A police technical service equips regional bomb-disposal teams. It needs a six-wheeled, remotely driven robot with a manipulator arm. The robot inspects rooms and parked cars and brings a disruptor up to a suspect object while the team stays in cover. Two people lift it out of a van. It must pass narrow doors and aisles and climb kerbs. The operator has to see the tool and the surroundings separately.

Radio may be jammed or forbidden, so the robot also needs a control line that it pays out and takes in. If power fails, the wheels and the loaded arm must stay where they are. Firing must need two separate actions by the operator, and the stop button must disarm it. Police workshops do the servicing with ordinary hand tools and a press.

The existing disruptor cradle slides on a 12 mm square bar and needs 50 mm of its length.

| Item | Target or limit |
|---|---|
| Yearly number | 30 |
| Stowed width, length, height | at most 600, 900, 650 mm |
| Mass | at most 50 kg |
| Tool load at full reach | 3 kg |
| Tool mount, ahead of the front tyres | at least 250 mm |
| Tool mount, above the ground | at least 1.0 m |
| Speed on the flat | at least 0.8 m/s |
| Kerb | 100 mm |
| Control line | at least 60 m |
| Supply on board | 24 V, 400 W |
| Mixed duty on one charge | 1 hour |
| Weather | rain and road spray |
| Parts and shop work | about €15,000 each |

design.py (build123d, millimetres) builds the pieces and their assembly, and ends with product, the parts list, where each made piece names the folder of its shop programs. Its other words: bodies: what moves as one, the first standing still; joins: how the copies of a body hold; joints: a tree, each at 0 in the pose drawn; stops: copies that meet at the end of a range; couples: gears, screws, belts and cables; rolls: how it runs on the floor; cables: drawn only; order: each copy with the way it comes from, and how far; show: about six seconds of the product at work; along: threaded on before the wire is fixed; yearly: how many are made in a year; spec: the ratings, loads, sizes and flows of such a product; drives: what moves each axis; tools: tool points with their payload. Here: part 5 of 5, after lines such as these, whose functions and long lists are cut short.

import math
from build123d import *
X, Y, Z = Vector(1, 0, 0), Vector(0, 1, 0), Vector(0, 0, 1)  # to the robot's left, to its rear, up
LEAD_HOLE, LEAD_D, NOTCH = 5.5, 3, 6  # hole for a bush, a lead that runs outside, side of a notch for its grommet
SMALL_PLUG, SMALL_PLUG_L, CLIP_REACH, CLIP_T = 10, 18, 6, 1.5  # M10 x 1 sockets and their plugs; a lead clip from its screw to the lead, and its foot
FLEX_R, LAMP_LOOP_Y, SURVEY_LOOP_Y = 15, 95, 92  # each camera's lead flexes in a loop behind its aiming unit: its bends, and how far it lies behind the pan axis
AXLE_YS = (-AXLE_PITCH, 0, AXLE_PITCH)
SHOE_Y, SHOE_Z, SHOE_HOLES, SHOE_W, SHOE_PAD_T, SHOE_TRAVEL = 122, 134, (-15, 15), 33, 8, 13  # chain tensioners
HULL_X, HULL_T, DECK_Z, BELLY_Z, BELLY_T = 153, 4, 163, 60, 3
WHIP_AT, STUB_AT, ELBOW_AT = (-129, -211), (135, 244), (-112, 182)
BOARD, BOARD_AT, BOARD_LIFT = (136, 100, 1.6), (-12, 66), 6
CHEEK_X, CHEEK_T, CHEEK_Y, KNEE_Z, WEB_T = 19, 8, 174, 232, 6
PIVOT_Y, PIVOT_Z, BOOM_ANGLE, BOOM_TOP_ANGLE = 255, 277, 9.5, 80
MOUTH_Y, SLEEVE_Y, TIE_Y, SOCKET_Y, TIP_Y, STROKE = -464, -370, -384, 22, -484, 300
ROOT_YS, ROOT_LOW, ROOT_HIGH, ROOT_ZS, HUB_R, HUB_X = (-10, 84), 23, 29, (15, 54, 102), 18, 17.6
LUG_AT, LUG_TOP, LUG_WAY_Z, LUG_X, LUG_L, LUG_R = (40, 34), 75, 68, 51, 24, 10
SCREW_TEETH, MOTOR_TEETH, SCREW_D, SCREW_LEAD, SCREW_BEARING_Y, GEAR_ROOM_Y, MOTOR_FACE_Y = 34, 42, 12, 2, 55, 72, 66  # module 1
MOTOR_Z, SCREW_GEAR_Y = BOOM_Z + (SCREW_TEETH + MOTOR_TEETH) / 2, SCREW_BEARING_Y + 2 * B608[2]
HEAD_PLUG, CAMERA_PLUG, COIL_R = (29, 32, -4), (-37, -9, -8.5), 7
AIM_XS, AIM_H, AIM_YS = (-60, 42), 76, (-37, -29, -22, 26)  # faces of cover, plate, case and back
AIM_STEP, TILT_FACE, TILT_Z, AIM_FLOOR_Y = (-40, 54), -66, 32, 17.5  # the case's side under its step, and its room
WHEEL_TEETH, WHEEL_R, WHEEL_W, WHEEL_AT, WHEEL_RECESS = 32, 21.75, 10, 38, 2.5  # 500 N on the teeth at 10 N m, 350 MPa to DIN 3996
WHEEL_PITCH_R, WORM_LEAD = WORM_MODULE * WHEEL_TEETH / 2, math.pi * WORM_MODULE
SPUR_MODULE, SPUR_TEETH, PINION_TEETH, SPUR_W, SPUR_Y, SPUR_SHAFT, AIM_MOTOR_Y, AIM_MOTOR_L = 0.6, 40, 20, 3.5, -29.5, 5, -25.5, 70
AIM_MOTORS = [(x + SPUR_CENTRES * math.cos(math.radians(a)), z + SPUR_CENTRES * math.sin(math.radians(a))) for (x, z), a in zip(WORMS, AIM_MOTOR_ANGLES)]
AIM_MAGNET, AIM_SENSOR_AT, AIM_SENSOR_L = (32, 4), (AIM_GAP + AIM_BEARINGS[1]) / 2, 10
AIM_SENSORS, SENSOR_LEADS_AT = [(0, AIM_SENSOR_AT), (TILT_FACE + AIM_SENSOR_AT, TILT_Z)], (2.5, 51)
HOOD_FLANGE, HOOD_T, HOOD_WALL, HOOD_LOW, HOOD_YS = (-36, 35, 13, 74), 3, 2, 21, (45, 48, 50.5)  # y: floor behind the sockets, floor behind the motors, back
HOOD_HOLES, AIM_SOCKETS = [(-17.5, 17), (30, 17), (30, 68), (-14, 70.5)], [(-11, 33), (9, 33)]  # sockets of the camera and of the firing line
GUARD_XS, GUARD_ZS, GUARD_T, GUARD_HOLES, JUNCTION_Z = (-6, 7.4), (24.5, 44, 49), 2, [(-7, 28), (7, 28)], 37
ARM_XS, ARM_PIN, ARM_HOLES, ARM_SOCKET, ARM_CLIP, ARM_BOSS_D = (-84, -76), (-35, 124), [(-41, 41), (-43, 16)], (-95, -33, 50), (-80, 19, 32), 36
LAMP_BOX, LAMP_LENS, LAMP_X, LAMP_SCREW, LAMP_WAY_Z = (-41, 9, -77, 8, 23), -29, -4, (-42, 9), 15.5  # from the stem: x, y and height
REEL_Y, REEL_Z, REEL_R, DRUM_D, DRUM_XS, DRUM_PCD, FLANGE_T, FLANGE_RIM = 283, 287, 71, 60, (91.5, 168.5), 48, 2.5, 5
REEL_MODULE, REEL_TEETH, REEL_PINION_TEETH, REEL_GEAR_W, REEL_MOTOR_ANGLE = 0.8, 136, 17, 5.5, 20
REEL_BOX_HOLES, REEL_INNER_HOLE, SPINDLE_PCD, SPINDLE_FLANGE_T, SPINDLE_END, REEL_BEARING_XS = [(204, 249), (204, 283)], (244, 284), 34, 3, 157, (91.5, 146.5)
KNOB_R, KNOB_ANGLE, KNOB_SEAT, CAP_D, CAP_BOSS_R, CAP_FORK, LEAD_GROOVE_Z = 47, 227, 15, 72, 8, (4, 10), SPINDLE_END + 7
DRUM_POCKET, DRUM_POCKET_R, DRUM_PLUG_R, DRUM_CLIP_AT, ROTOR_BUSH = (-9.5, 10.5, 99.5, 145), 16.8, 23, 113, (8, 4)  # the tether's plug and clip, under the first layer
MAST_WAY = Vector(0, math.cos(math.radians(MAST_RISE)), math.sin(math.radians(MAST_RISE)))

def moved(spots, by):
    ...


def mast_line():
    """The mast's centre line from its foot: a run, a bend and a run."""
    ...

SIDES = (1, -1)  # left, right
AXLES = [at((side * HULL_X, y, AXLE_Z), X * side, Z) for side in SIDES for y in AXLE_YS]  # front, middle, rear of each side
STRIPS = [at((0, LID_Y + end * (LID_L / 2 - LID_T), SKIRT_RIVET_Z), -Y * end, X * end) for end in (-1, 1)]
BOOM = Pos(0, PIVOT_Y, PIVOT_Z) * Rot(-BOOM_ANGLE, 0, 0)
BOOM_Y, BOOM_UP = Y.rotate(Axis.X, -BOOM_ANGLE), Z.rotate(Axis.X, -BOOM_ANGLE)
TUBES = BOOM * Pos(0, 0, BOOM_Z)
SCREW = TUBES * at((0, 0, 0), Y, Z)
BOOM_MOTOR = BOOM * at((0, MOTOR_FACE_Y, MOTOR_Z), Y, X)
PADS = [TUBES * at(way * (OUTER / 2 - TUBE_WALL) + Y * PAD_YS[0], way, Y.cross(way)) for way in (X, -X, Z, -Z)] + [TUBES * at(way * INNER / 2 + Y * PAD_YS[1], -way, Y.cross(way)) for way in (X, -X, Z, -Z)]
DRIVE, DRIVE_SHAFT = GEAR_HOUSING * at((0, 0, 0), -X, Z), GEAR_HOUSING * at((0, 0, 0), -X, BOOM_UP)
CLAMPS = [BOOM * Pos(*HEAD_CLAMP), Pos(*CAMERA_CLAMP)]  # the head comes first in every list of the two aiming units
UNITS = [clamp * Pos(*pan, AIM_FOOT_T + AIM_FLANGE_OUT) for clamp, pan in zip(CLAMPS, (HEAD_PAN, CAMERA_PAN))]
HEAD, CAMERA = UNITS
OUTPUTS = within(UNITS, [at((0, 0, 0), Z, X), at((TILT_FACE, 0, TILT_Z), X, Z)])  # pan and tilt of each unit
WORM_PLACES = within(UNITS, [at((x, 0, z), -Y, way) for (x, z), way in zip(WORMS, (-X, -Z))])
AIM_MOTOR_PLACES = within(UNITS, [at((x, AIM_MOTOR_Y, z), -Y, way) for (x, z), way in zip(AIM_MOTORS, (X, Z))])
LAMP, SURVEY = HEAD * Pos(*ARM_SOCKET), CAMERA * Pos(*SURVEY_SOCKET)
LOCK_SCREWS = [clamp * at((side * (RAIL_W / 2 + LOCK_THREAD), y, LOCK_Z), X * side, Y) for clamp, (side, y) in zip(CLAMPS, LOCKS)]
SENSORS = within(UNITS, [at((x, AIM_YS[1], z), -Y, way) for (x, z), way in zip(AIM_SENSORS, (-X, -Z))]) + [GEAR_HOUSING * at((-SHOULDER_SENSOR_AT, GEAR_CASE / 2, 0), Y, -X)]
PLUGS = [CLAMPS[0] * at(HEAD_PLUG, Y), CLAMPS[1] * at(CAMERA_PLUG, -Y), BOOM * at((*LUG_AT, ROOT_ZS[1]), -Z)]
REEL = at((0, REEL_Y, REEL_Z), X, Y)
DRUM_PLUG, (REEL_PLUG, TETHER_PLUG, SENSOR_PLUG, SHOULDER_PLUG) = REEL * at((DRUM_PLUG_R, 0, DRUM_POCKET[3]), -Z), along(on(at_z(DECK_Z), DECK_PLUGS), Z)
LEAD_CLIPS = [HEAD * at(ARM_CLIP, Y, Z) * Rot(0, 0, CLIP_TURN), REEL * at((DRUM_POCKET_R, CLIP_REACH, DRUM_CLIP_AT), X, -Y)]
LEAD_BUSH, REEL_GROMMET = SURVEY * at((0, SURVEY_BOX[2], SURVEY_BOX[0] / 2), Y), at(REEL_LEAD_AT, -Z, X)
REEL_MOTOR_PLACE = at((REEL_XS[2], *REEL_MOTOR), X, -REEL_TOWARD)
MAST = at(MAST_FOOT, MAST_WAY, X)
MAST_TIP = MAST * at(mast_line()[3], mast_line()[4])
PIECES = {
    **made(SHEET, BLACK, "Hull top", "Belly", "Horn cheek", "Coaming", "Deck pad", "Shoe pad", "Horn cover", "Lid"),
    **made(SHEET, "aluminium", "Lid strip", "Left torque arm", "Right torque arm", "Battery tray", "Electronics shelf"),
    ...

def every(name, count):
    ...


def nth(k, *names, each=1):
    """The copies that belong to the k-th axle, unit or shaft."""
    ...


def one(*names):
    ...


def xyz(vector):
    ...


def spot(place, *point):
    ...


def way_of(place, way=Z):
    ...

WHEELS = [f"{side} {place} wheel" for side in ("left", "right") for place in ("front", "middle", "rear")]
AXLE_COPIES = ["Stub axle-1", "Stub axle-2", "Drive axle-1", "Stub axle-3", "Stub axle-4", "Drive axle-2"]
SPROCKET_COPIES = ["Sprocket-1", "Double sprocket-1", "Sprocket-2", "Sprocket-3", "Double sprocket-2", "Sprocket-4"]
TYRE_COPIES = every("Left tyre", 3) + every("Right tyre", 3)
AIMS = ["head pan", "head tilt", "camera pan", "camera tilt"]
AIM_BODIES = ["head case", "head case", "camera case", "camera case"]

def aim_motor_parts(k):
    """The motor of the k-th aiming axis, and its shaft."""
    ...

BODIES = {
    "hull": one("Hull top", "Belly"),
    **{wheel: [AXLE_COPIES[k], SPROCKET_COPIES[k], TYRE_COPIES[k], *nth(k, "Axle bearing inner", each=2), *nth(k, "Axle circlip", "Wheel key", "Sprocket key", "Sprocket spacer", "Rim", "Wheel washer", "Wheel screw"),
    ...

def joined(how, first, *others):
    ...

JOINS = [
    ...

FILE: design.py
    *joined("press", "Outer boom-1", *nth(0, "Slide pad", each=4)), *joined("press", "Inner boom-1", *nth(1, "Slide pad", each=4)), *joined("glue", "Mouth sleeve-1", "Sleeve saddle-1"),
    *joined("glue", "Outer boom-1", *one("Mouth sleeve", "Sleeve collar", "Boom wiper")), *joined("tie", "Mouth sleeve-1", "Cable tie-1"), *joined("glue", "Boom motor shaft-1", "Motor gear-1"),
    *[join for k in range(4) for join in joined("press", f"Aim case-{k // 2 + 1}", *nth(k, "Aim bearing outer", each=2), f"Worm bearing outer-{2 * k + 1}", *nth(k, "Aim dowel"))
      + joined("press", f"Aim plate-{k // 2 + 1}", f"Worm bearing outer-{2 * k + 2}") + joined("press", f"Aim shaft-{k + 1}", *nth(k, "Aim bearing inner", each=2))
      + joined("press", f"Worm-{k + 1}", *nth(k, "Worm bearing inner", each=2)) + joined("glue", *nth(k, "Worm", "Worm spur")) + joined("glue", aim_motor_parts(k)[1], *nth(k, "Aim pinion"))
      + joined("snap", *nth(k, "Aim shaft", "Aim circlip")) + joined("glue", *nth(k, "Aim shaft", "Aim magnet")) + joined("press", *nth(k, "Clutch ring", "Aim shaft", "Worm wheel"))],
    *[[*nth(u, "Lead guard", "Junction block"), "glue"] for u in range(2)],
    *joined("snap", "Shoulder shaft-1", "Shoulder circlip-1"), *joined("snap", "Reel spindle-1", "Reel circlip-1"),
    *joined("glue", "Shoulder shaft-1", "Shoulder magnet-1"), *joined("glue", "Survey housing-1", "Lead bush-1"), *joined("glue", "Reel leg-1", "Reel grommet-1"),
    *[[f"Aim cover-{k // 2 + 1}", f"Cover plug-{k + 1}", "glue"] for k in range(4)],  # screwed in with thread sealant, and can be undone
    *joined("glue", "Lamp housing-1", "Lamp-1"), *joined("glue", "Survey housing-1", "Survey camera-1"),
    *joined("glue", "Reel motor shaft-1", "Reel pinion-1"), *joined("press", "Reel drum-1", *every("Reel bearing outer", 2)), *joined("press", "Reel spindle-1", *every("Reel bearing inner", 2)),
    *joined("glue", "Reel spindle-1", "Slip ring-1"), *joined("press", "Rotor bush-1", "Slip ring rotor-1", "Reel cap-1"), *joined("press", "Mast-1", "Mast tip-1"), *joined("press", "Mast holder-1", "Mast bush-1"),
]


# Joints and drives
def hinge(name, on_body, moves, place, axis, **more):
    return {"name": name, "type": "hinge", "on": on_body, "moves": moves, "at": xyz(place.position), "axis": xyz(axis), **more}


def spins(name, on_body, place):
    return hinge(name, on_body, name, place, way_of(place))


def follows(follower, driver, ratio, *between, **more):
    return {"follows": follower, "drive": driver, "ratio": ratio, "between": list(between), **more}


def drive(joint, by, rated, peak, speed, **more):
    return {"joint": joint, "by": by, "rated": rated, "peak": peak, "speed": speed, **more}


# The hinges' ranges are the controller's limits, which it reads from the absolute sensor on each axis; the extension is homed on its inner stop
# Where a tool or camera could meet the boom, the controller narrows the tilt by the pan, which keeps 3 mm clear at any lift and extension:
#   head pan -90 to -75: tilt -30 to 90;  -75 to -55: tilt -55 to 65;  -55 to -15: tilt -90 to 65;  camera pan -170 to -110: tilt -45 to 45.
# It keeps the lamp off the whip aerial in the same way: with the shoulder under -5 and the extension under 80, head pan -55 to -15: tilt -55 to 65.
JOINTS = [
    *[hinge(wheel, "hull", wheel, place, X) for wheel, place in zip(WHEELS, AXLES)],
    hinge("shoulder", "hull", "boom", BOOM, -X, range=[-BOOM_ANGLE, BOOM_TOP_ANGLE - BOOM_ANGLE]), spins("shoulder rotor", "hull", DRIVE),
    {"name": "extension", "type": "slide", "on": "boom", "moves": "slide", "at": xyz(TUBES.position), "axis": xyz(-BOOM_Y), "range": [0, STROKE]},
    spins("lead screw", "boom", SCREW), spins("boom rotor", "boom", BOOM_MOTOR),
    hinge("head pan", "slide", "head case", OUTPUTS[0], BOOM_UP, range=[-90, 90]), hinge("head tilt", "head case", "tool arm", OUTPUTS[1], -X, range=[-90, 90]),
    hinge("camera pan", "hull", "camera case", OUTPUTS[2], Z, range=[-170, 100]), hinge("camera tilt", "camera case", "survey camera", OUTPUTS[3], -X, range=[-45, 90]),
    *[spins(aim + " worm", body, place) for aim, body, place in zip(AIMS, AIM_BODIES, WORM_PLACES)],
    *[spins(aim + " rotor", body, place) for aim, body, place in zip(AIMS, AIM_BODIES, AIM_MOTOR_PLACES)],
    spins("reel", "hull", REEL), spins("reel rotor", "hull", REEL_MOTOR_PLACE),
]
COUPLES = [
    *[{"follows": WHEELS[k], "drive": WHEELS[k + 1], "between": SPROCKET_COPIES[k:k + 2], "belt": f"Chain-{n + 1}"} for n, k in reversed(list(enumerate((0, 1, 3, 4))))],
    follows("shoulder rotor", "shoulder", -160, "Wave generator-1", "Flexspline-1", unit=True),
    follows("lead screw", "extension", 360 / SCREW_LEAD, "Lead screw-1", "Boom nut-1"),
    follows("boom rotor", "lead screw", -SCREW_TEETH / MOTOR_TEETH, "Motor gear-1", "Screw gear-1"),
    *[follows(aim + " worm", aim, WHEEL_TEETH if k % 2 else -WHEEL_TEETH, *nth(k, "Worm", "Worm wheel")) for k, aim in enumerate(AIMS)],
    *[follows(aim + " rotor", aim + " worm", -SPUR_TEETH / PINION_TEETH, *nth(k, "Aim pinion", "Worm spur")) for k, aim in enumerate(AIMS)],
    follows("reel rotor", "reel", -REEL_TEETH / REEL_PINION_TEETH, "Reel pinion-1", "Reel gear-1"),
]
DRIVES = [
    *[drive(wheel, nth(s, "Traction motor", "Traction shaft"), 12, 20, 600, brake=True) for s, wheel in enumerate(WHEELS[2::3])],
    drive("shoulder", one("Shoulder motor", "Shoulder motor shaft"), 52, 90, 8, brake=True), drive("extension", one("Boom motor", "Boom motor shaft"), 200, 300, 25),
    *[drive(AIMS[k], aim_motor_parts(k), 10, 14, 15) for k in (0, 1)], *[drive(AIMS[k], aim_motor_parts(k), 5, 7, 30) for k in (2, 3)],
    drive("reel", one("Reel motor", "Reel motor shaft"), 0.8, 1.5, 1440),
]


# Order of assembly
def put(these, way=None, travel=30, **more):
    these = [these] if isinstance(these, str) else these
    return {"put": these, **({"from": xyz(way), "travel": travel} if way else {}), **more}


def led(these, *moves):
    return put(these, path=[xyz(move) for move in moves])


def group(name, *steps):
    return {"group": name, "steps": list(steps)}


def rings(name, number):
    return [f"{name} outer-{number}", f"{name} inner-{number}"]


def axle_steps(k):
    """The outboard bearing goes onto the axle first. A stepped sleeve then presses its outer ring and the axle's collar home at once, while a flat anvil backs the housing and both rings of the inboard bearing."""
    out, driven = way_of(AXLES[k]), k % 3 == 2
    return [group(f"axle shaft {k + 1}", put(AXLE_COPIES[k]), put(rings("Axle bearing", 2 * k + 2), -out, 150)),
            group(f"axle {k + 1}", put(nth(k, "Axle housing")), put(rings("Axle bearing", 2 * k + 1), -out, 20), put(f"@axle shaft {k + 1}", out, 160), put(nth(k, "Axle seal"), out, 35),
                  put(nth(k, "Axle circlip"), -out, 110), put(nth(k, "Sprocket spacer"), -out, 110),
                  put(nth(k, "Wheel key", "Sprocket key") + nth(k // 3, "Drive key") * driven, Z, 45)),
            put(f"@axle {k + 1}", out, 120), put(nth(k, "Housing screw", each=4), out, 70),
            *[led(name, -out * (100 if driven else travel), Y * (-AXLE_YS[k % 3] * 0.65 - 10), Z * 140)
              for name, travel in [(SPROCKET_COPIES[k], 30), *[(nth(k - k // 3, "Sprocket circlip"), 15)] * (not driven)]]]


def side_steps(s):
    out = X * SIDES[s]
    return [put(nth(s, "Chain", each=2), in_place="threaded"), *[group(f"tensioner {k + 1}", put(nth(k, "Chain shoe")), put(nth(k, "Shoe washer", each=2), -out), put(nth(k, "Shoe screw", each=2), -out, 50)) for k in (2 * s, 2 * s + 1)],
            *[led(f"@tensioner {2 * s + k + 1}", -out * 45, Y * (SHOE_Y - 40) * (1 - 2 * k), Z * 90) for k in (0, 1)],
            group(f"torque arm {s + 1}", put(("Left torque arm-1", "Right torque arm-1")[s]), put(nth(s, "Torque buffer"), -Z), put(nth(s, "Buffer screw"), Z)),
            group(f"gear motor {s + 1}", put(nth(s, "Traction motor", "Traction shaft")), put(f"@torque arm {s + 1}", -out, 45), put(nth(s, "Gearbox screw", each=4), -out, 20)),
            led(f"@gear motor {s + 1}", -out * 62, -Y * 170, Z * 140), put(nth(s, "Shaft screw") + nth(s + 2, "Buffer screw"), -Z, 35), put(nth(s, "Blank plug"), -Z, 10),
            put(nth(s, "Horn cover"), -out, 20), put(nth(s, "Horn screw", each=2), -out, 20), put(nth(s, "Horn seat"), -out, 20), put(nth(s, "Seat screw", each=4) + nth(s, "Seat stud"), -out, 20)]


def output_steps(k):
    out, forward = -way_of(OUTPUTS[k]), way_of(WORM_PLACES[k])
    return [put(rings("Aim bearing", 2 * k + 2), out, 35), put(nth(k, "Bearing spacer"), out), put(nth(k, "Aim magnet"), out), put(rings("Aim bearing", 2 * k + 1), out), put(nth(k, "Aim snap ring"), out),
            group(AIMS[k] + " wheel", put(nth(k, "Worm wheel")), put(nth(k, "Clutch ring"), out, 15)), led(f"@{AIMS[k]} wheel", -out * 1.7, forward * 50),
            group(AIMS[k] + " shaft", put(nth(k, "Aim shaft")), put(nth(k, "Aim seal"), -out, 45)), put(f"@{AIMS[k]} shaft", out, 50), led(nth(k, "Aim circlip"), -out * 2.9, forward * 40)]


def unit_steps(u):
    forward, up, name = way_of(UNITS[u], -Y), way_of(UNITS[u]), ("head", "camera")[u]
    carried = [[put("Foot plug-1", -X, 12),
                group("tool arm", put("Tool arm-1"), put("Lamp clamp-1", -X), put(every("Arm screw", 2), X), put("Lead clip-1", -forward), put("Clip screw-1", -forward)),
                put("@tool arm", -X), put(every("Tilt screw", 4), -X, 45),
                group("lamp", put("Lamp housing-1"), put(one("Tool camera", "Lamp"), forward, 50), put("Small plug-3", -forward, 12), put("Lamp cover-1", X), put(every("Lamp cover screw", 2) + one("Camera screw"), X, 35)),
                put("@lamp", up, 110), put("Stem screw-1", forward), put("Tool pin-1", -X), put("Tab screw-2", X)],  # the bar lies over the lamp
               [put("Survey bracket-1", -X), put(nth(1, "Tilt screw", each=4), -X),
                group("survey camera", put("Survey housing-1"), put("Survey camera-1", forward, 50), put("Lead bush-1", -forward, 10)), put("@survey camera", up, 40), put("Tab screw-1", -up)]][u]
    return [group(name + " plate", put(nth(u, "Aim plate")), put(rings("Worm bearing", 4 * u + 2) + rings("Worm bearing", 4 * u + 4), -forward), put(aim_motor_parts(2 * u) + aim_motor_parts(2 * u + 1), -forward),
                  put(nth(u, "Aim motor screw", each=4), forward), put(nth(u, "Aim pinion", "Aim sensor", each=2), forward), put(nth(u, "Sensor screw", each=2), forward)),
            group(name + " hood", put(nth(u, "Motor hood")), put(nth(u, "Small plug") + [("Firing socket-1", "Blank plug-3")[u]], -forward, 12)),
            group(name, put(nth(u, "Aim case")), put(rings("Worm bearing", 4 * u + 1) + rings("Worm bearing", 4 * u + 3), forward, 50), *output_steps(2 * u + 1), *output_steps(2 * u),
                  *[put(nth(k, "Worm"), forward, 50, lead=round(WORM_LEAD, 4), at=xyz(WORM_PLACES[k].position)) for k in (2 * u, 2 * u + 1)],
                  put(nth(u, "Lead guard"), -forward, 55), put(nth(u, "Guard screw", each=2) + nth(u, "Junction block"), -forward),
                  put(nth(u, "Aim dowel", each=2), forward), put(f"@{name} plate", forward, 75), put(nth(u, "Plate screw", each=4) + nth(u, "Worm spur", each=2), forward), put(nth(u, "Aim cover"), forward),
                  put(f"@{name} hood", -forward), put(nth(u, "Hood screw", each=4), -forward),
                  put(nth(u, "Cover screw", each=6) + nth(u, "Bright screw", "Cover plug", each=2), forward), put(("Head foot-1", "Camera foot-1")[u], -up), put(nth(u, "Pan screw", each=4), -up, 35),
                  put(nth(u, "Foot rail"), -up), put(nth(u, "Rail screw", each=2), -up), put(nth(u, "Round plug"), way_of(PLUGS[u])), *carried),
            put("@" + name, forward, 90), led(nth(u, "Lock screw"), way_of(LOCK_SCREWS[u]) * 8, (-up, up)[u] * 40)]


def pad_group(k):
    return group(f"pad {k + 1}", put(nth(k, "Slide pad")), put(nth(k, "Pad shim"), way_of(PADS[k]), 6))


ORDER = [
    put("Belly-1"), put(every("Horn cheek", 2), Z, 110),
    group("deck", put("Hull top-1"), put("Deck pad-1", -Z, 110), put(every("Shoe pad", 4), -Z, 110), put("Coaming-1", Z), put("Coaming-2", Z), put(nth(0, "Housing nut", each=12), -X, 10), put(nth(1, "Housing nut", each=12), X, 10)),
    put("@deck", Z, 110), put(every("Strap nut", 2), -Z, 10), *[step for k in range(6) for step in axle_steps(k)], *side_steps(0), *side_steps(1),
    put(one("Stop button", "Isolator knob", "Arming switch", "Breather"), Y), *[led(name, -Y * 170, Z * 140) for name in one("Stop contacts", "Isolator contacts") + every("Socket nut", 2)],
    put("Battery tray-1", Z, 135), put("Battery-1", Z, 135), put("Battery-2", Z, 135),
    group("strap", put("Battery strap-1"), put("Fuse block-1", Z), put(every("Fuse screw", 2), -Z), put("Battery pad-1", -Z, 105)), put("@strap", Z, 135), put(every("Strap screw", 2), Z, 135),
    put(one("Contactor", "Reel driver") + every("Shelf pillar", 4), Z, 135), put(every("Floor screw", 8), -Z),
    group("shelf", put("Electronics shelf-1"), put("Charging socket-1", Z), put("Socket nut-3", -Z)),
    put("@shelf", Z, 50), put(nth(0, "Shelf screw", "Board standoff", each=4), Z, 40), put(one("Control board", "Traction driver", "Radio"), Z, 40), put(nth(0, "Board screw", "Module screw", each=4), Z, 40),
    put(one("Whip aerial", "Video aerial", "Arm plug", "Reel plug", "Tether plug", "Sensor plug", "Shoulder plug"), Z),

    group("pedestal", put("Pedestal foot-1"), put(every("Pedestal web", 2), Z), put("Near cheek-1", X), put("Far cheek-1", -X), put("Shoulder bush-1", -X, 12)),
    put("@pedestal", Z),
    group("reel drive", put("Reel plate-1"), put(one("Reel motor", "Reel motor shaft"), -X), put(every("Reel motor screw", 3), X), put("Reel pinion-1", X), put("Reel spindle-1", -X, 100), put(every("Spindle screw", 3), -X),
          put("Reel grommet-1", -Z, 6), put("Reel leg-1", -X, 50), put(every("Reel box screw", 2), -X, 50), put("Reel plate screw-1", X),
          put("Mast holder-1", X), put(every("Holder screw", 2), -X), put("Mast bush-1", -MAST_WAY, 12)),
    put("@reel drive", X, 150), put(every("Leg screw", 3), X), *[led(f"Eye screw-{k + 1}", Z * 20.5, -Y * 70) for k in (0, 1)], put(every("Foot bolt", 2), Z),

    group("screw", put("Lead screw-1"), put("Boom nut-1", -BOOM_Y, 420, lead=SCREW_LEAD, at=xyz(SCREW.position)), put("Screw stop-1", -BOOM_Y), put("Screw circlip-1", BOOM_UP)),
    group("inner boom", put("Inner boom-1"), put("@screw", BOOM_Y, 380), put("Tube screw-1", X), put("Tube screw-2", -X),
          *[step for k in range(4, 8) for step in (pad_group(k), put(f"@pad {k + 1}", -way_of(PADS[k]), 6))]),
    group("outer boom", put("Outer boom-1"), put("Sleeve collar-1", -BOOM_Y, 130), put("Mouth sleeve-1", -BOOM_Y, 110), put("Sleeve saddle-1", -BOOM_UP),
          *[step for k in range(4) for step in (pad_group(k), led(f"@pad {k + 1}", -way_of(PADS[k]) * 2.5, -BOOM_Y * 40))], put("@inner boom", BOOM_Y, 520), put("Boom wiper-1", -BOOM_Y, 35),
          put("Boom tip-1", -BOOM_Y, 40), put(nth(0, "Tip screw", each=2), X), put(nth(1, "Tip screw", each=2), -X), put("Cable tie-1", in_place="tied")),
    group("boom", put("Boom root-1"), put(one("Boom motor", "Boom motor shaft"), -BOOM_Y, 100), put(every("Boom motor screw", 4), BOOM_Y), put("@outer boom", -BOOM_Y, 110),
          put(nth(0, "Root screw", each=2), X), put(nth(1, "Root screw", each=2), -X), put(rings("Screw bearing", 1), BOOM_Y, 40), put(rings("Screw bearing", 2), BOOM_Y, 40), put("Screw snap ring-1", BOOM_Y),
          led("Screw key-1", BOOM_UP * 3, BOOM_Y * 20), put("Screw gear-1", BOOM_Y), put("Screw circlip-2", BOOM_Y), put("Motor gear-1", BOOM_Y),
          put("Root front-1", -BOOM_Y), put(every("Front screw", 4), -BOOM_Y), put("Root back-1", BOOM_Y), put(every("Back screw", 4), BOOM_Y), put("Round plug-3", -BOOM_UP), put("Root plug-1", -X, 12)),
    put("@boom", Z, 60),
    group("shoulder motor", put("Motor flange-1"), put(one("Shoulder motor", "Shoulder motor shaft"), -X), put(every("Shoulder motor screw", 4), X), put("Wave generator-1", X),
          put("End washer-1", X), put("End screw-1", X), put("Generator screw-1", Z, 45)),
    group("shoulder", put("Gear housing-1"), put("Shoulder snap ring-2", X), put("Shoulder snap ring-1", X), put(rings("Shoulder bearing", 1), X), put("Shoulder magnet-1", -X, 65),
          put(rings("Shoulder bearing", 2), -X, 60), put("Shoulder sensor-1", Y), put("Sensor screw-5", Y), put("Shoulder shaft-1", -X, 130), put("Shoulder circlip-1", X, 60),
          put("Shoulder key-1", BOOM_UP, 50), put("Flexspline-1", -X, 40), put("Cup washer-1", -X, 40), put(every("Cup screw", 8), -X, 45), put("Circular spline-1", -X), put(every("Ring screw", 12), -X),
          put("@shoulder motor", -X), put(every("Flange screw", 4), -X), put(every("Housing dowel", 2), X), put("Camera clamp-1", Z), put(every("Clamp screw", 2), Z, 40)),
    put("@shoulder", -X, 70), put(every("Ear screw", 3), -X, 25), *unit_steps(0), *unit_steps(1),

    group("reel", put("Reel drum-1"), led("Tether plug-2", -X * 7, Y * 20), put("Lead clip-2", Y), put("Clip screw-2", Y),
          put(rings("Reel bearing", 1), -X), put(rings("Reel bearing", 2), X, 35), put("Inner flange-1", -X), put("Reel gear-1", -X), put(every("Reel gear screw", 3), -X)),
    put("@reel", X, 90), put("Reel circlip-1", X), put(one("Slip ring", "Slip ring rotor"), X, 45), put("Outer flange-1", X),
    put("Rotor bush-1", X), put("Reel cap-1", X), put(every("Reel cap screw", 3), X),
    put("Reel knob-1", X), put("Knob screw-1", X), put("Tether coil-1", in_place="wound"),
    group("mast", put("Mast-1"), put("Mast tip-1", way_of(MAST_TIP))), put("@mast", MAST_WAY), put("Mast screw-1", way_of(MAST, Y)),

    group("lid", put("Lid-1"), *[put(nth(k, "Lid strip"), way_of(STRIPS[k]), 10) for k in (0, 1)], *[put(nth(k, "Skirt rivet", each=3), -way_of(STRIPS[k]), 10) for k in (0, 1)],
          put(every("Lid hook", 4), Z), put(every("Hook rivet", 8), Z), put("Lid gasket-1", -Z)),
    led("@lid", Z * 28, -Y * 40, X * 320),
    *[step for s, side in enumerate(SIDES) for step in (led(nth(s, "Latch", each=2), Z * 6, X * side * 40), put(nth(s, "Latch screw", each=4), X * side))],
    *[step for k, place in enumerate(AXLES) for step in (group(WHEELS[k], put(nth(k, "Rim")), put(TYRE_COPIES[k], way_of(place), 110)), put("@" + WHEELS[k], way_of(place), 70),
                                                         put(nth(k, "Wheel washer"), way_of(place), 55), put(nth(k, "Wheel screw"), way_of(place), 70))],
]


# Cables
def cable(d, finish, *legs):
    """A cable through its legs: a body, then the points that this body carries."""
    points = [(leg[0], Vector(point)) for leg in legs for point in leg[1:]]
    ways = [(points[min(k + 1, len(points) - 1)][1] - p).normalized() if k == 0 else (p - points[k - 1][1]).normalized() + ((points[k + 1][1] - p).normalized() if k + 1 < len(points) else Vector())
            for k, (_, p) in enumerate(points)]
    return {"d": d, "finish": finish, "through": [[body, [round(v, 2) for v in p], xyz(way.normalized())] for (body, p), way in zip(points, ways)]}


def seen(place, *points):
    return [spot(place, *point) for point in points]


def coiled(spine, turns):
    """Points of a coiled cord round a spine, four to a turn."""
    line, side, points = Edge.make_spline(spine), X, []
    for k in range(4 * turns + 1):
        ahead = line.tangent_at(k / 4 / turns)
        side = (side - ahead * side.dot(ahead)).normalized()
        points.append(line.position_at(k / 4 / turns) + side.rotate(Axis((0, 0, 0), ahead), 90 * k) * COIL_R)
    return points


def bent(r, *corners):
    """Points of a lead that goes round each of its corners with the radius r."""
    corners = [Vector(corner) for corner in corners]
    points = corners[:1]
    for before, corner, after in zip(corners, corners[1:], corners[2:]):
        back, ahead = (before - corner).normalized(), (after - corner).normalized()
        half = math.radians(back.get_angle(ahead)) / 2
        points += [corner + back * r / math.tan(half), corner + (back + ahead).normalized() * (r / math.sin(half) - r), corner + ahead * r / math.tan(half)]
    points += corners[-1:]
    return [p for p, q in zip(points, points[1:]) if (p - q).length > 1] + corners[-1:]


def unit_cables(u, foot, base):
    """Three leads rise from an aiming unit's socket through its pan shaft, and run in the guard to the hood: two to the junction block, one to the camera's socket. The block feeds motors and sensors."""
    case, (sx, sz), block, tail = AIM_BODIES[2 * u], AIM_SOCKETS[0], AIM_YS[3] + GUARD_T + 5, AIM_MOTOR_Y + AIM_MOTOR_L
    led_on = lambda r, *corners: (case, *seen(UNITS[u], *bent(r, *corners)))
    riser = lambda x, y: (base, *foot, *seen(UNITS[u], *[(x, y, z) for z in (-4, 0, 12, 24, 36, 41)]))
    motor = lambda x, z, side: led_on(2.7, (x, tail, z), (x, tail + 2.8, z), (2.8 + side * 2, tail + 2.8, 52), (side * 4.4, 41, 46), (side * 4.4, 39, JUNCTION_Z + 3.2), (side * 4.4, block, JUNCTION_Z + 3.2))
    sensor = lambda side, *way: led_on(3.6, (side * 4.4, block, JUNCTION_Z), (side * 4.4, 38, JUNCTION_Z), (2.5 + side, 38, 52.5), (2.5 + side, -31.5, 52.5), *way)
    return [cable(1.8, "red plastic", riser(1.05, -0.6), led_on(5.4, (1.05, -0.6, 43.5), (1.05, -0.6, 49.5), (3, 42.5, 49.5), (2, 42.5, JUNCTION_Z - 3), (2, block - 1.5, JUNCTION_Z - 3))),
            cable(1.8, "blue plastic", riser(-1.05, -0.6), led_on(5.4, (-1.05, -0.6, 43.5), (-1.05, -0.6, 49.5), (0.8, 42.5, 49.5), (-2, 42.5, JUNCTION_Z - 3), (-2, block - 1.5, JUNCTION_Z - 3))),
            cable(1.8, "black plastic", riser(0, 1.2), led_on(5.4, (0, 1.2, 42), (0, 1.2, 47.5), (-2.5, 35, 47.5), (sx, 37, sz), (sx, HOOD_YS[0], sz))),
            *[cable(0.9, GREY, motor(x, z, side)) for (x, z), side in zip(AIM_MOTORS, SIDES)],  # ribbons
            cable(1.2, GREY, sensor(1, (4.5, -31.5, 34), (0, -30.3, 28), (0, -30.3, AIM_SENSOR_AT + 4.5))),
            cable(1.2, GREY, sensor(-1, (1.5, -31.5, TILT_Z), (AIM_SENSORS[1][0] + 4.5, -30.3, TILT_Z)))]


HEAD_LOOP = coiled(seen(BOOM, (38, -384, 6), (37, -364, -27), (34, -347, -62), (27, -354, -81), (17, -372, -80), (9, -386, -60), (5, -385, -36), (2, -370, -11), (2, -352, 2)), 33)
BOOM_COIL = coiled(seen(BOOM, (2, -345, 3), (2, -322, 0), (2, -291, -13), (2, -243, -18), (2, -170, -16), (2, -112, -10), (2, -70, -9)), 25)
JUNCTION = (0, CHEEK_Y + 16, 210)  # where the harness fans out, inside the pedestal
BUNDLE = (11, 92, 185)  # where it gathers, over the board
BOARD_PLUGS = moved([(16 * k - 48.6, 42) for k in range(6)] + [(0.2, -42), (15.2, -42), (62, 19)], BOARD_AT)  # six motors, brake, lamp, firing line

HEAD_FOOT_WAY = seen(CLAMPS[0], (29, 24, -2), (27, 19.5, 2.5), (20, 19, 4), (5, 19, 4), (0.5, 19, 7))  # from the head's plug to its pan shaft
DECK_FORK = (-4, 225, 147)  # where the leads of the deck's sockets meet, between the gearboxes
LAMP_LOOP, SURVEY_LOOP = [[(AIM_SOCKETS[0][0], y, AIM_SOCKETS[0][1]) for y in (HOOD_YS[2] + SMALL_PLUG_L, reach)] for reach in (LAMP_LOOP_Y, SURVEY_LOOP_Y)]  # out of the plug on an aiming unit's hood
CLIP_WAY = seen(LEAD_CLIPS[0], *[(CLIP_REACH, y, LEAD_D / 2 + 1.1) for y in (FLEX_R + 3.5, 0, -14)])  # ahead of the tool arm's clip, in it and past it
LAMP_LEAD = bent(FLEX_R, *seen(HEAD, *LAMP_LOOP, (-64, LAMP_LOOP_Y, 44)), *CLIP_WAY[:2]) + bent(9, *CLIP_WAY[1:], *seen(HEAD, (-124, 14, 65.5), (-124, -7, 65.5)))[1:]
SURVEY_LEAD = seen(CAMERA, *bent(FLEX_R, *SURVEY_LOOP, (-64, SURVEY_LOOP_Y, 36), (-81, 22, 77), (-81, -1, 77)))
RED, DARK, GREY = "red plastic", "#17191d rubber", "grey plastic"
# Rails, from two batteries in series through the fuse block: 24 V 40 A through one pole of the isolator and one of the contactor to the traction driver; 24 V 15 A through the isolator's other pole
#   to the board, whose motor rail (10 A) goes through the contactor's other pole; the contactor's coil runs through the stop button and the board's watchdog transistor;
#   12 V 2 A (cameras, lamp, radio) and from it 5 V 1 A (controller, encoders, sensors) from the board's converters, which stay on when the stop is pressed; what leaves for the arm has resettable fuses.
# Traction motors, their brakes and encoders: the dual traction driver, 2 x 20 A, by one 6 mm cable each; it takes its orders from an RS-485 line of its own.
# Shoulder, boom and four aim motors: the board's six 3.6 A bridges, each limited to its drive's peak torque; the reel's motor and its Hall sensors: the reel driver, on a 3 A fuse of the motor rail;
#   the shoulder brake: the board's brake transistor, on a resettable fuse of 0.5 A; channels A and B of six encoders and of the reel driver: the board's counting inputs;
#   the absolute sensors of the shoulder and the four aim shafts: its analogue inputs.
#   The leads of the boom and both aiming units run with the cameras', the lamp's and the firing leads through the arm plug and the sleeved harness, which fans out in the pedestal. The head's 18 cores are the coiled cord;
#   reel motor, slip ring, shoulder sensor and shoulder motor each have a socket with a key of its own on the rear deck; each camera plugs into its unit's hood.
# Firing line: the motor rail, behind the contactor, through the stop button's second contact and the arming key switch, feeds the coils of two relays. The board's safety controller closes the arm relay
#   on the operator's own code, 60 s after the key at the earliest: only then is 1000 uF charged, which is otherwise shorted through 100 ohms. The main controller closes the fire relay, which discharges it
#   through 13 ohms (under 2 A) and a plug that fits nowhere else into the socket on the head's hood; until then both cores are open and shorted together. The safety controller senses charge and line for welded contacts.
# Tether, two pairs: clip and plug on the drum, slip ring, socket on the deck. One pair is the board's second, surge-protected RS-485 line, the other carries the video.
# Video: both cameras to the board's switch, whose amplifier feeds the radio and the tether. Aerials: coaxial leads from the radio. Charging socket: to the 10 A fuse and the batteries' minus.
CABLES = [
    cable(5, RED, ("hull", (21, -16, 165), (15, -16, 178), (0, -16, 183), (-15, -16, 178), (-21, -16, 165))),
    cable(5, RED, ("hull", (77, -19, 165), (72, -28, 174), (52, -40, 175), (30, -50, 175), (24, -65, 175))),
    cable(5, RED, ("hull", (6, -65, 174), (6, -40, 171), (6, -12, 169), (6.5, 1, 162), (8, 3, 148), (15, 5, 120), (23, 30, 92), (23, 70, 82), (0, 130, 78), (-20, 200, 80), (-20, 223, 80))),
    cable(3, RED, ("hull", (-4, -65, 174), (-4, -40, 171), (-4, -12, 169), (-4, 1, 162), (-5, 3, 148), (-12, 5, 120), (-22, 30, 92), (-23, 70, 86), (-13, 140, 86), (-8, 200, 82), (-8, 223, 80))),
    cable(5, RED, ("hull", (-8, 223, 95), (-8, 150, 97), (-8, 67, 98))),
    cable(5, RED, ("hull", (8, 33, 98), (14, 16, 106), (30, 4, 130), (55, 3, 152), (68, 8, 166), (72, 27, 170))),
    cable(5, DARK, ("hull", (-77, -16, 165), (-70, -20, 180), (-45, -28, 183), (50, -28, 183), (95, -10, 180), (104, 12, 172), (104, 27, 170))),
    cable(6, DARK, ("hull", (115, 27, 170), (113, 11, 167), (106, 2, 152), (92, 10, 128), (76, 28, 120), (70, 44.6, 120))),
    cable(6, DARK, ("hull", (88, 27, 170), (86, 11, 167.5), (79, 2, 154), (55, 3, 140), (0, 3, 138), (-45, 4, 132), (-60, 16, 124), (-66, 32, 121), (-70, 44.6, 120))),
    cable(3, RED, ("hull", (-20, 223, 95), (-19, 150, 118), (-19, 100, 130), (-30, 45, 141), (-44, 20, 144), (-49, 4, 148), (-52, 2, 164), (-53, 12, 171), (-53.5, 22, 170))),
    *[cable(3, RED, ("hull", *[(x + shift, y, z) for x, y, z in ((0, 50, 107), (-8, 47, 120), (-42, 32, 134), (-60, 4, 146), (-63, 2, 164), (-64, 12, 171), (-65, 22, 170))])) for shift in (0, 5)],
    cable(3, DARK, ("hull", (-77, -12, 165), (-74, -6, 178), (-54, 4, 180), (-48.5, 14, 172), (-48.5, 22, 170))),
    cable(3, GREY, ("hull", (0, 223, 128), (0, 160, 132), (0, 90, 140), (-10, 20, 143), (-20, 3, 150), (-25, 2, 170), (-27, 13, 182), (-27, 22, 180), (-27, 24, 173))),
    cable(3, GREY, ("hull", (-2, 223, 122), (-3, 160, 124), (-3, 90, 122), (-3, 60, 116), (-3, 56, 107))),
    cable(2.5, RED, ("hull", *bent(7.5, (-117, -16, 146), (-117, -16, 131), (-104, 0.5, 127), (14, 0.5, 124), (14, 2.5, 169), (13, -40, 171), (14, -65, 174)))),
    cable(2.5, DARK, ("hull", *bent(7.5, (-113, -16, 146), (-113, -16, 136), (-101, 2, 136), (-84, 3, 150), (-82, 3, 174), (-78, -13, 174), (-78, -13, 165)))),
    cable(2.5, RED, ("hull", *bent(8, (19, 240, 87), (19, 190, 87), (19.5, 120, 125), (19.5, 120, 186), (50, 74, 186), (50, 74, 173)))),
    cable(2.5, RED, ("hull", *bent(8, (-8, 223, 128), (-8, 160, 128), (-17, 120, 132), (-17, 120, 184), (50, 70, 184), (50, 70, 173)))),
    cable(3.5, RED, ("hull", *bent(10.5, (36.5, 108, 174), (36.5, 108, 187), (-1, 120, 187), (-1, 120, 140), (26, 90, 95), (64, 62, 74), (64, 41, 74)))),
    cable(2, DARK, ("hull", *bent(6, spot(REEL_PLUG, 0, 0, -6), spot(REEL_PLUG, 0, 0, -12.5), (22, 244, 150.5), (22, 220, 146), (23, 135, 140), (33, 85, 90), (56, 54, 78), (56, 41, 78)))),
    *[cable(2, DARK, ("hull", *bent(6, spot(plug, 0, 0, -6), spot(plug, 0, 0, -12.5), *way, DECK_FORK))) for plug, way in ((TETHER_PLUG, []), (SENSOR_PLUG, [(-10, 244, 150.5)]), (SHOULDER_PLUG, [(-20, 237, 150.5)]))],
    cable(4, DARK, ("hull", *bent(12, DECK_FORK, (-6, 150, 143), (-10, 120.5, 143), (-10, 120.5, 185), BUNDLE))),
    cable(3, GREY, ("hull", (48, 64, 173), (49, 64, 181), (55, 64, 183), (58, 64, 178), (61, 64, 175))), cable(3, GREY, ("hull", (-73, 58, 173), (-75, 58, 182), (-86, 58, 186), (-98, 58, 183), (-100, 58, 176))),
    *[cable(2, RED, ("hull", (x, y, 173), (x, y, 180), (x + 0.3 * (BUNDLE[0] - x), y + 0.3 * (BUNDLE[1] - y), 185), BUNDLE)) for x, y in BOARD_PLUGS],
    cable(3, GREY, ("hull", (30, 29, 175), (30, 32, 183), (24, 60, 185), BUNDLE)), cable(3, GREY, ("hull", *bent(9, (-57, 81, 175), (-57, 81, 186), BUNDLE))),
    cable(2.5, DARK, ("hull", (-115, 27, 168), (-112, 14, 168), (-103, 0, 170), (-102, -30, 172), (-108, -110, 168), (-106, -146, 159), (-108, -172, 146), (-127, -200, 143), (*WHIP_AT, DECK_Z - 9))),
    cable(2.5, DARK, ("hull", (-95, 105, 168), (-90, 119, 173), (-50, 122, 183), (-8, 122, 183), (5, 121, 168), (8, 123, 152), (60, 150, 154), (118, 200, 150), (132, 236, 144), (*STUB_AT, DECK_Z - 9))),
    cable(6, DARK, ("hull", BUNDLE, (12, 110, 184), (13, 120, 177), (14, 121, 163), (10, 128, 147), (-25, 150, 152), (-85, 160, 154), (-108, 172, 144), (*ELBOW_AT, DECK_Z - 9))),
    cable(15, "#a8987a rubber", ("hull", (-97.5, 175.2, 201), (-65, 160, 209), (-30, 152, 214), (-5, 161, 212), (0, 178, 210), JUNCTION)),
    cable(5.5, DARK, ("hull", JUNCTION, (2, 205, 225), (2, 205, 255)), ("boom", *BOOM_COIL[::-1], *HEAD_LOOP[:-65:-1]), ("slide", *HEAD_LOOP[-65::-1], *seen(BOOM, (33, -408, 33), (29, -435, 46)), spot(PLUGS[0], 0, 0, 28))),
    cable(7, DARK, ("hull", JUNCTION, (10, 203, 222), (12, 196, 250)), ("boom", *seen(BOOM, (18, -90, -31), (12, -150, -44), (-8, -200, -38), (-20, -214, -12), (-22, -170, 4))),
          ("hull", (-60, 135, 312), (-108, 160, 330), spot(PLUGS[1], 0, 0, 28))),
    cable(6, DARK, ("hull", JUNCTION, (-10, 203, 222), (-11, 192, 250)), ("boom", *seen(BOOM, (-8, -100, -36), (-16, -165, -34), (-16, -190, -8), (-14, -150, 8), (-10, -90, 7), (2, -50, 2), (13, -42, -20))),
          ("hull", (10, 232, 238), (12, 268, 238), (32, 290, 262)), ("boom", spot(PLUGS[2], 0, 0, 45), spot(PLUGS[2], 0, 0, 28))),
    cable(5, DARK, ("hull", *bent(15, spot(SHOULDER_PLUG, 0, 0, SMALL_PLUG_L), spot(SHOULDER_PLUG, 0, 0, 42), (-202, 255, 238), (-202, 255, 277), (-183, 255, 277)))),
    cable(2.5, DARK, ("hull", *bent(12, spot(SENSOR_PLUG, 0, 0, SMALL_PLUG_L), spot(SENSOR_PLUG, 0, 0, 36), (-38, 282, 220), spot(SENSORS[4], 0, -26, 1.5), spot(SENSORS[4], 0, -4.5, 1.5)))),
    cable(LEAD_D, DARK, ("hull", *bent(12, spot(REEL_PLUG, 0, 0, SMALL_PLUG_L), spot(REEL_PLUG, 0, 0, 38), spot(REEL_GROMMET, 0, 0, 14), spot(REEL_GROMMET, 0, 0, 1)), spot(REEL_GROMMET, 0, 0, -3))),
    cable(4, DARK, ("hull", *bent(12, spot(TETHER_PLUG, 0, 0, SMALL_PLUG_L), spot(TETHER_PLUG, 0, 0, 33), (10, 268, 207), (44, 281, 245), (54, REEL_Y, REEL_Z), (SPINDLE_END - 20, REEL_Y, REEL_Z)))),
    cable(1.4, DARK, ("reel", *seen(REEL, *bent(4.2, (0, 0, SPINDLE_END + 5), (0, 0, LEAD_GROOVE_Z + 2.5), (DRUM_PLUG_R, 0, LEAD_GROOVE_Z + 2.5), (DRUM_PLUG_R, 0, DRUM_POCKET[3] + 6))))),
    cable(LEAD_D, DARK, ("reel", spot(DRUM_PLUG, 0, 0, SMALL_PLUG_L), *seen(REEL, (21.2, 0, 121.7), (19.4, 0, 116.5), (19.4, 0, 109.5), (22, 0, 103.3), (DRUM_D / 2, 0, 101.3)))),  # then three turns that stay on
    cable(2, DARK, ("boom", *seen(BOOM, (*LUG_AT, ROOT_ZS[1] + 8), (LUG_AT[0] - 3, LUG_AT[1], LUG_WAY_Z - 1), (28, LUG_AT[1], LUG_WAY_Z), (20, LUG_AT[1], LUG_WAY_Z), (13, LUG_AT[1], MOTOR_Z - 5)))),
    *unit_cables(0, HEAD_FOOT_WAY, "slide"),
    cable(1.2, RED, ("slide", *HEAD_FOOT_WAY, *seen(HEAD, *[(1.7, 1.2, z) for z in (-4, 0, 12, 24, 36, 41)])),  # the firing pair, unbroken from the head's plug to its socket
          ("head case", *seen(HEAD, *bent(4, (1.7, 1.2, 43), (1.7, 1.2, 47.2), (4.5, 35, 47.2), (AIM_SOCKETS[1][0] + 2, 38, AIM_SOCKETS[1][1]), (AIM_SOCKETS[1][0], HOOD_YS[0], AIM_SOCKETS[1][1]))))),
    cable(LEAD_D, DARK, ("head case", *LAMP_LEAD[:7]), ("tool arm", *LAMP_LEAD[7:])),
    cable(1.5, DARK, ("tool arm", *seen(LAMP, (LAMP_LENS, 2, LAMP_WAY_Z), (LAMP_LENS, -35, LAMP_WAY_Z - 1)))),
    cable(1.2, DARK, ("tool arm", *seen(LAMP, *bent(5, (LAMP_LENS + 1.5, 2, LAMP_WAY_Z), (LAMP_LENS + 1.5, -25, LAMP_WAY_Z), (LAMP_X, -25, LAMP_WAY_Z), (LAMP_X, LAMP_BOX[2] + 4, LAMP_WAY_Z))))),
    *unit_cables(1, seen(CLAMPS[1], (-39.5, -1, -6.8), (-41, 5, -5.7), (-41, 14.5, -5.5), (-41, 18.6, -3.8), (-41, 20, 1)), "hull"),
    cable(LEAD_D, DARK, ("camera case", *SURVEY_LEAD[:7]), ("survey camera", *SURVEY_LEAD[7:])),
    cable(3, DARK, ("hull", (130, REEL_Y + 42, REEL_Z - 55), (130, 349, 244), *seen(MAST, (0, 0, -11), (0, 0, 10), *mast_line()[:4]), *seen(MAST_TIP, (0, 0, 12), (0, 0, 18)), (108, 404, 548), (4, 405, 472), (-157, 405, 377), (-314, 405, 311),
                    (-400, 405, 245), (-435, 405, 140), (-445, 405, 35), (-480, 400, 2), (-520, 390, 2))),
]

product = {
    "name": "Six-wheeled bomb-disposal robot", "yearly": 30, "pieces": PIECES, "bodies": BODIES, "joins": JOINS, "joints": JOINTS, "couples": COUPLES, "drives": DRIVES,
    "stops": [{"joint": "extension", "at": 0, "between": one("Inner boom", "Boom root")}, {"joint": "extension", "at": STROKE, "between": one("Boom nut", "Screw stop")}],
    "tools": [{"on": "Tool pin-1", "at": xyz(spot(HEAD, ARM_XS[0] - 28, *ARM_PIN)), "payload_kg": 3}],
    "rolls": {"along": [0, -1, 0], "wheels": [list(pair) for pair in zip(WHEELS, TYRE_COPIES)]},
    "cables": CABLES, "order": ORDER,
    "show": [{"move": {"roll": 300, "reel": 250, "camera pan": 60}, "seconds": 1.5}, {"move": {"shoulder": 42, "head tilt": -50, "camera pan": -20, "camera tilt": 30}, "seconds": 1.3},
             {"move": {"extension": 280, "head pan": 45}, "seconds": 1.2}, {"move": {"shoulder": 0, "head tilt": -85, "head pan": -20, "camera pan": 0, "camera tilt": -15}, "seconds": 1.3}, {"light": True, "seconds": 0.7}],
    "spec": {"grams": 40000, "volts": 24, "watts": 400},
}
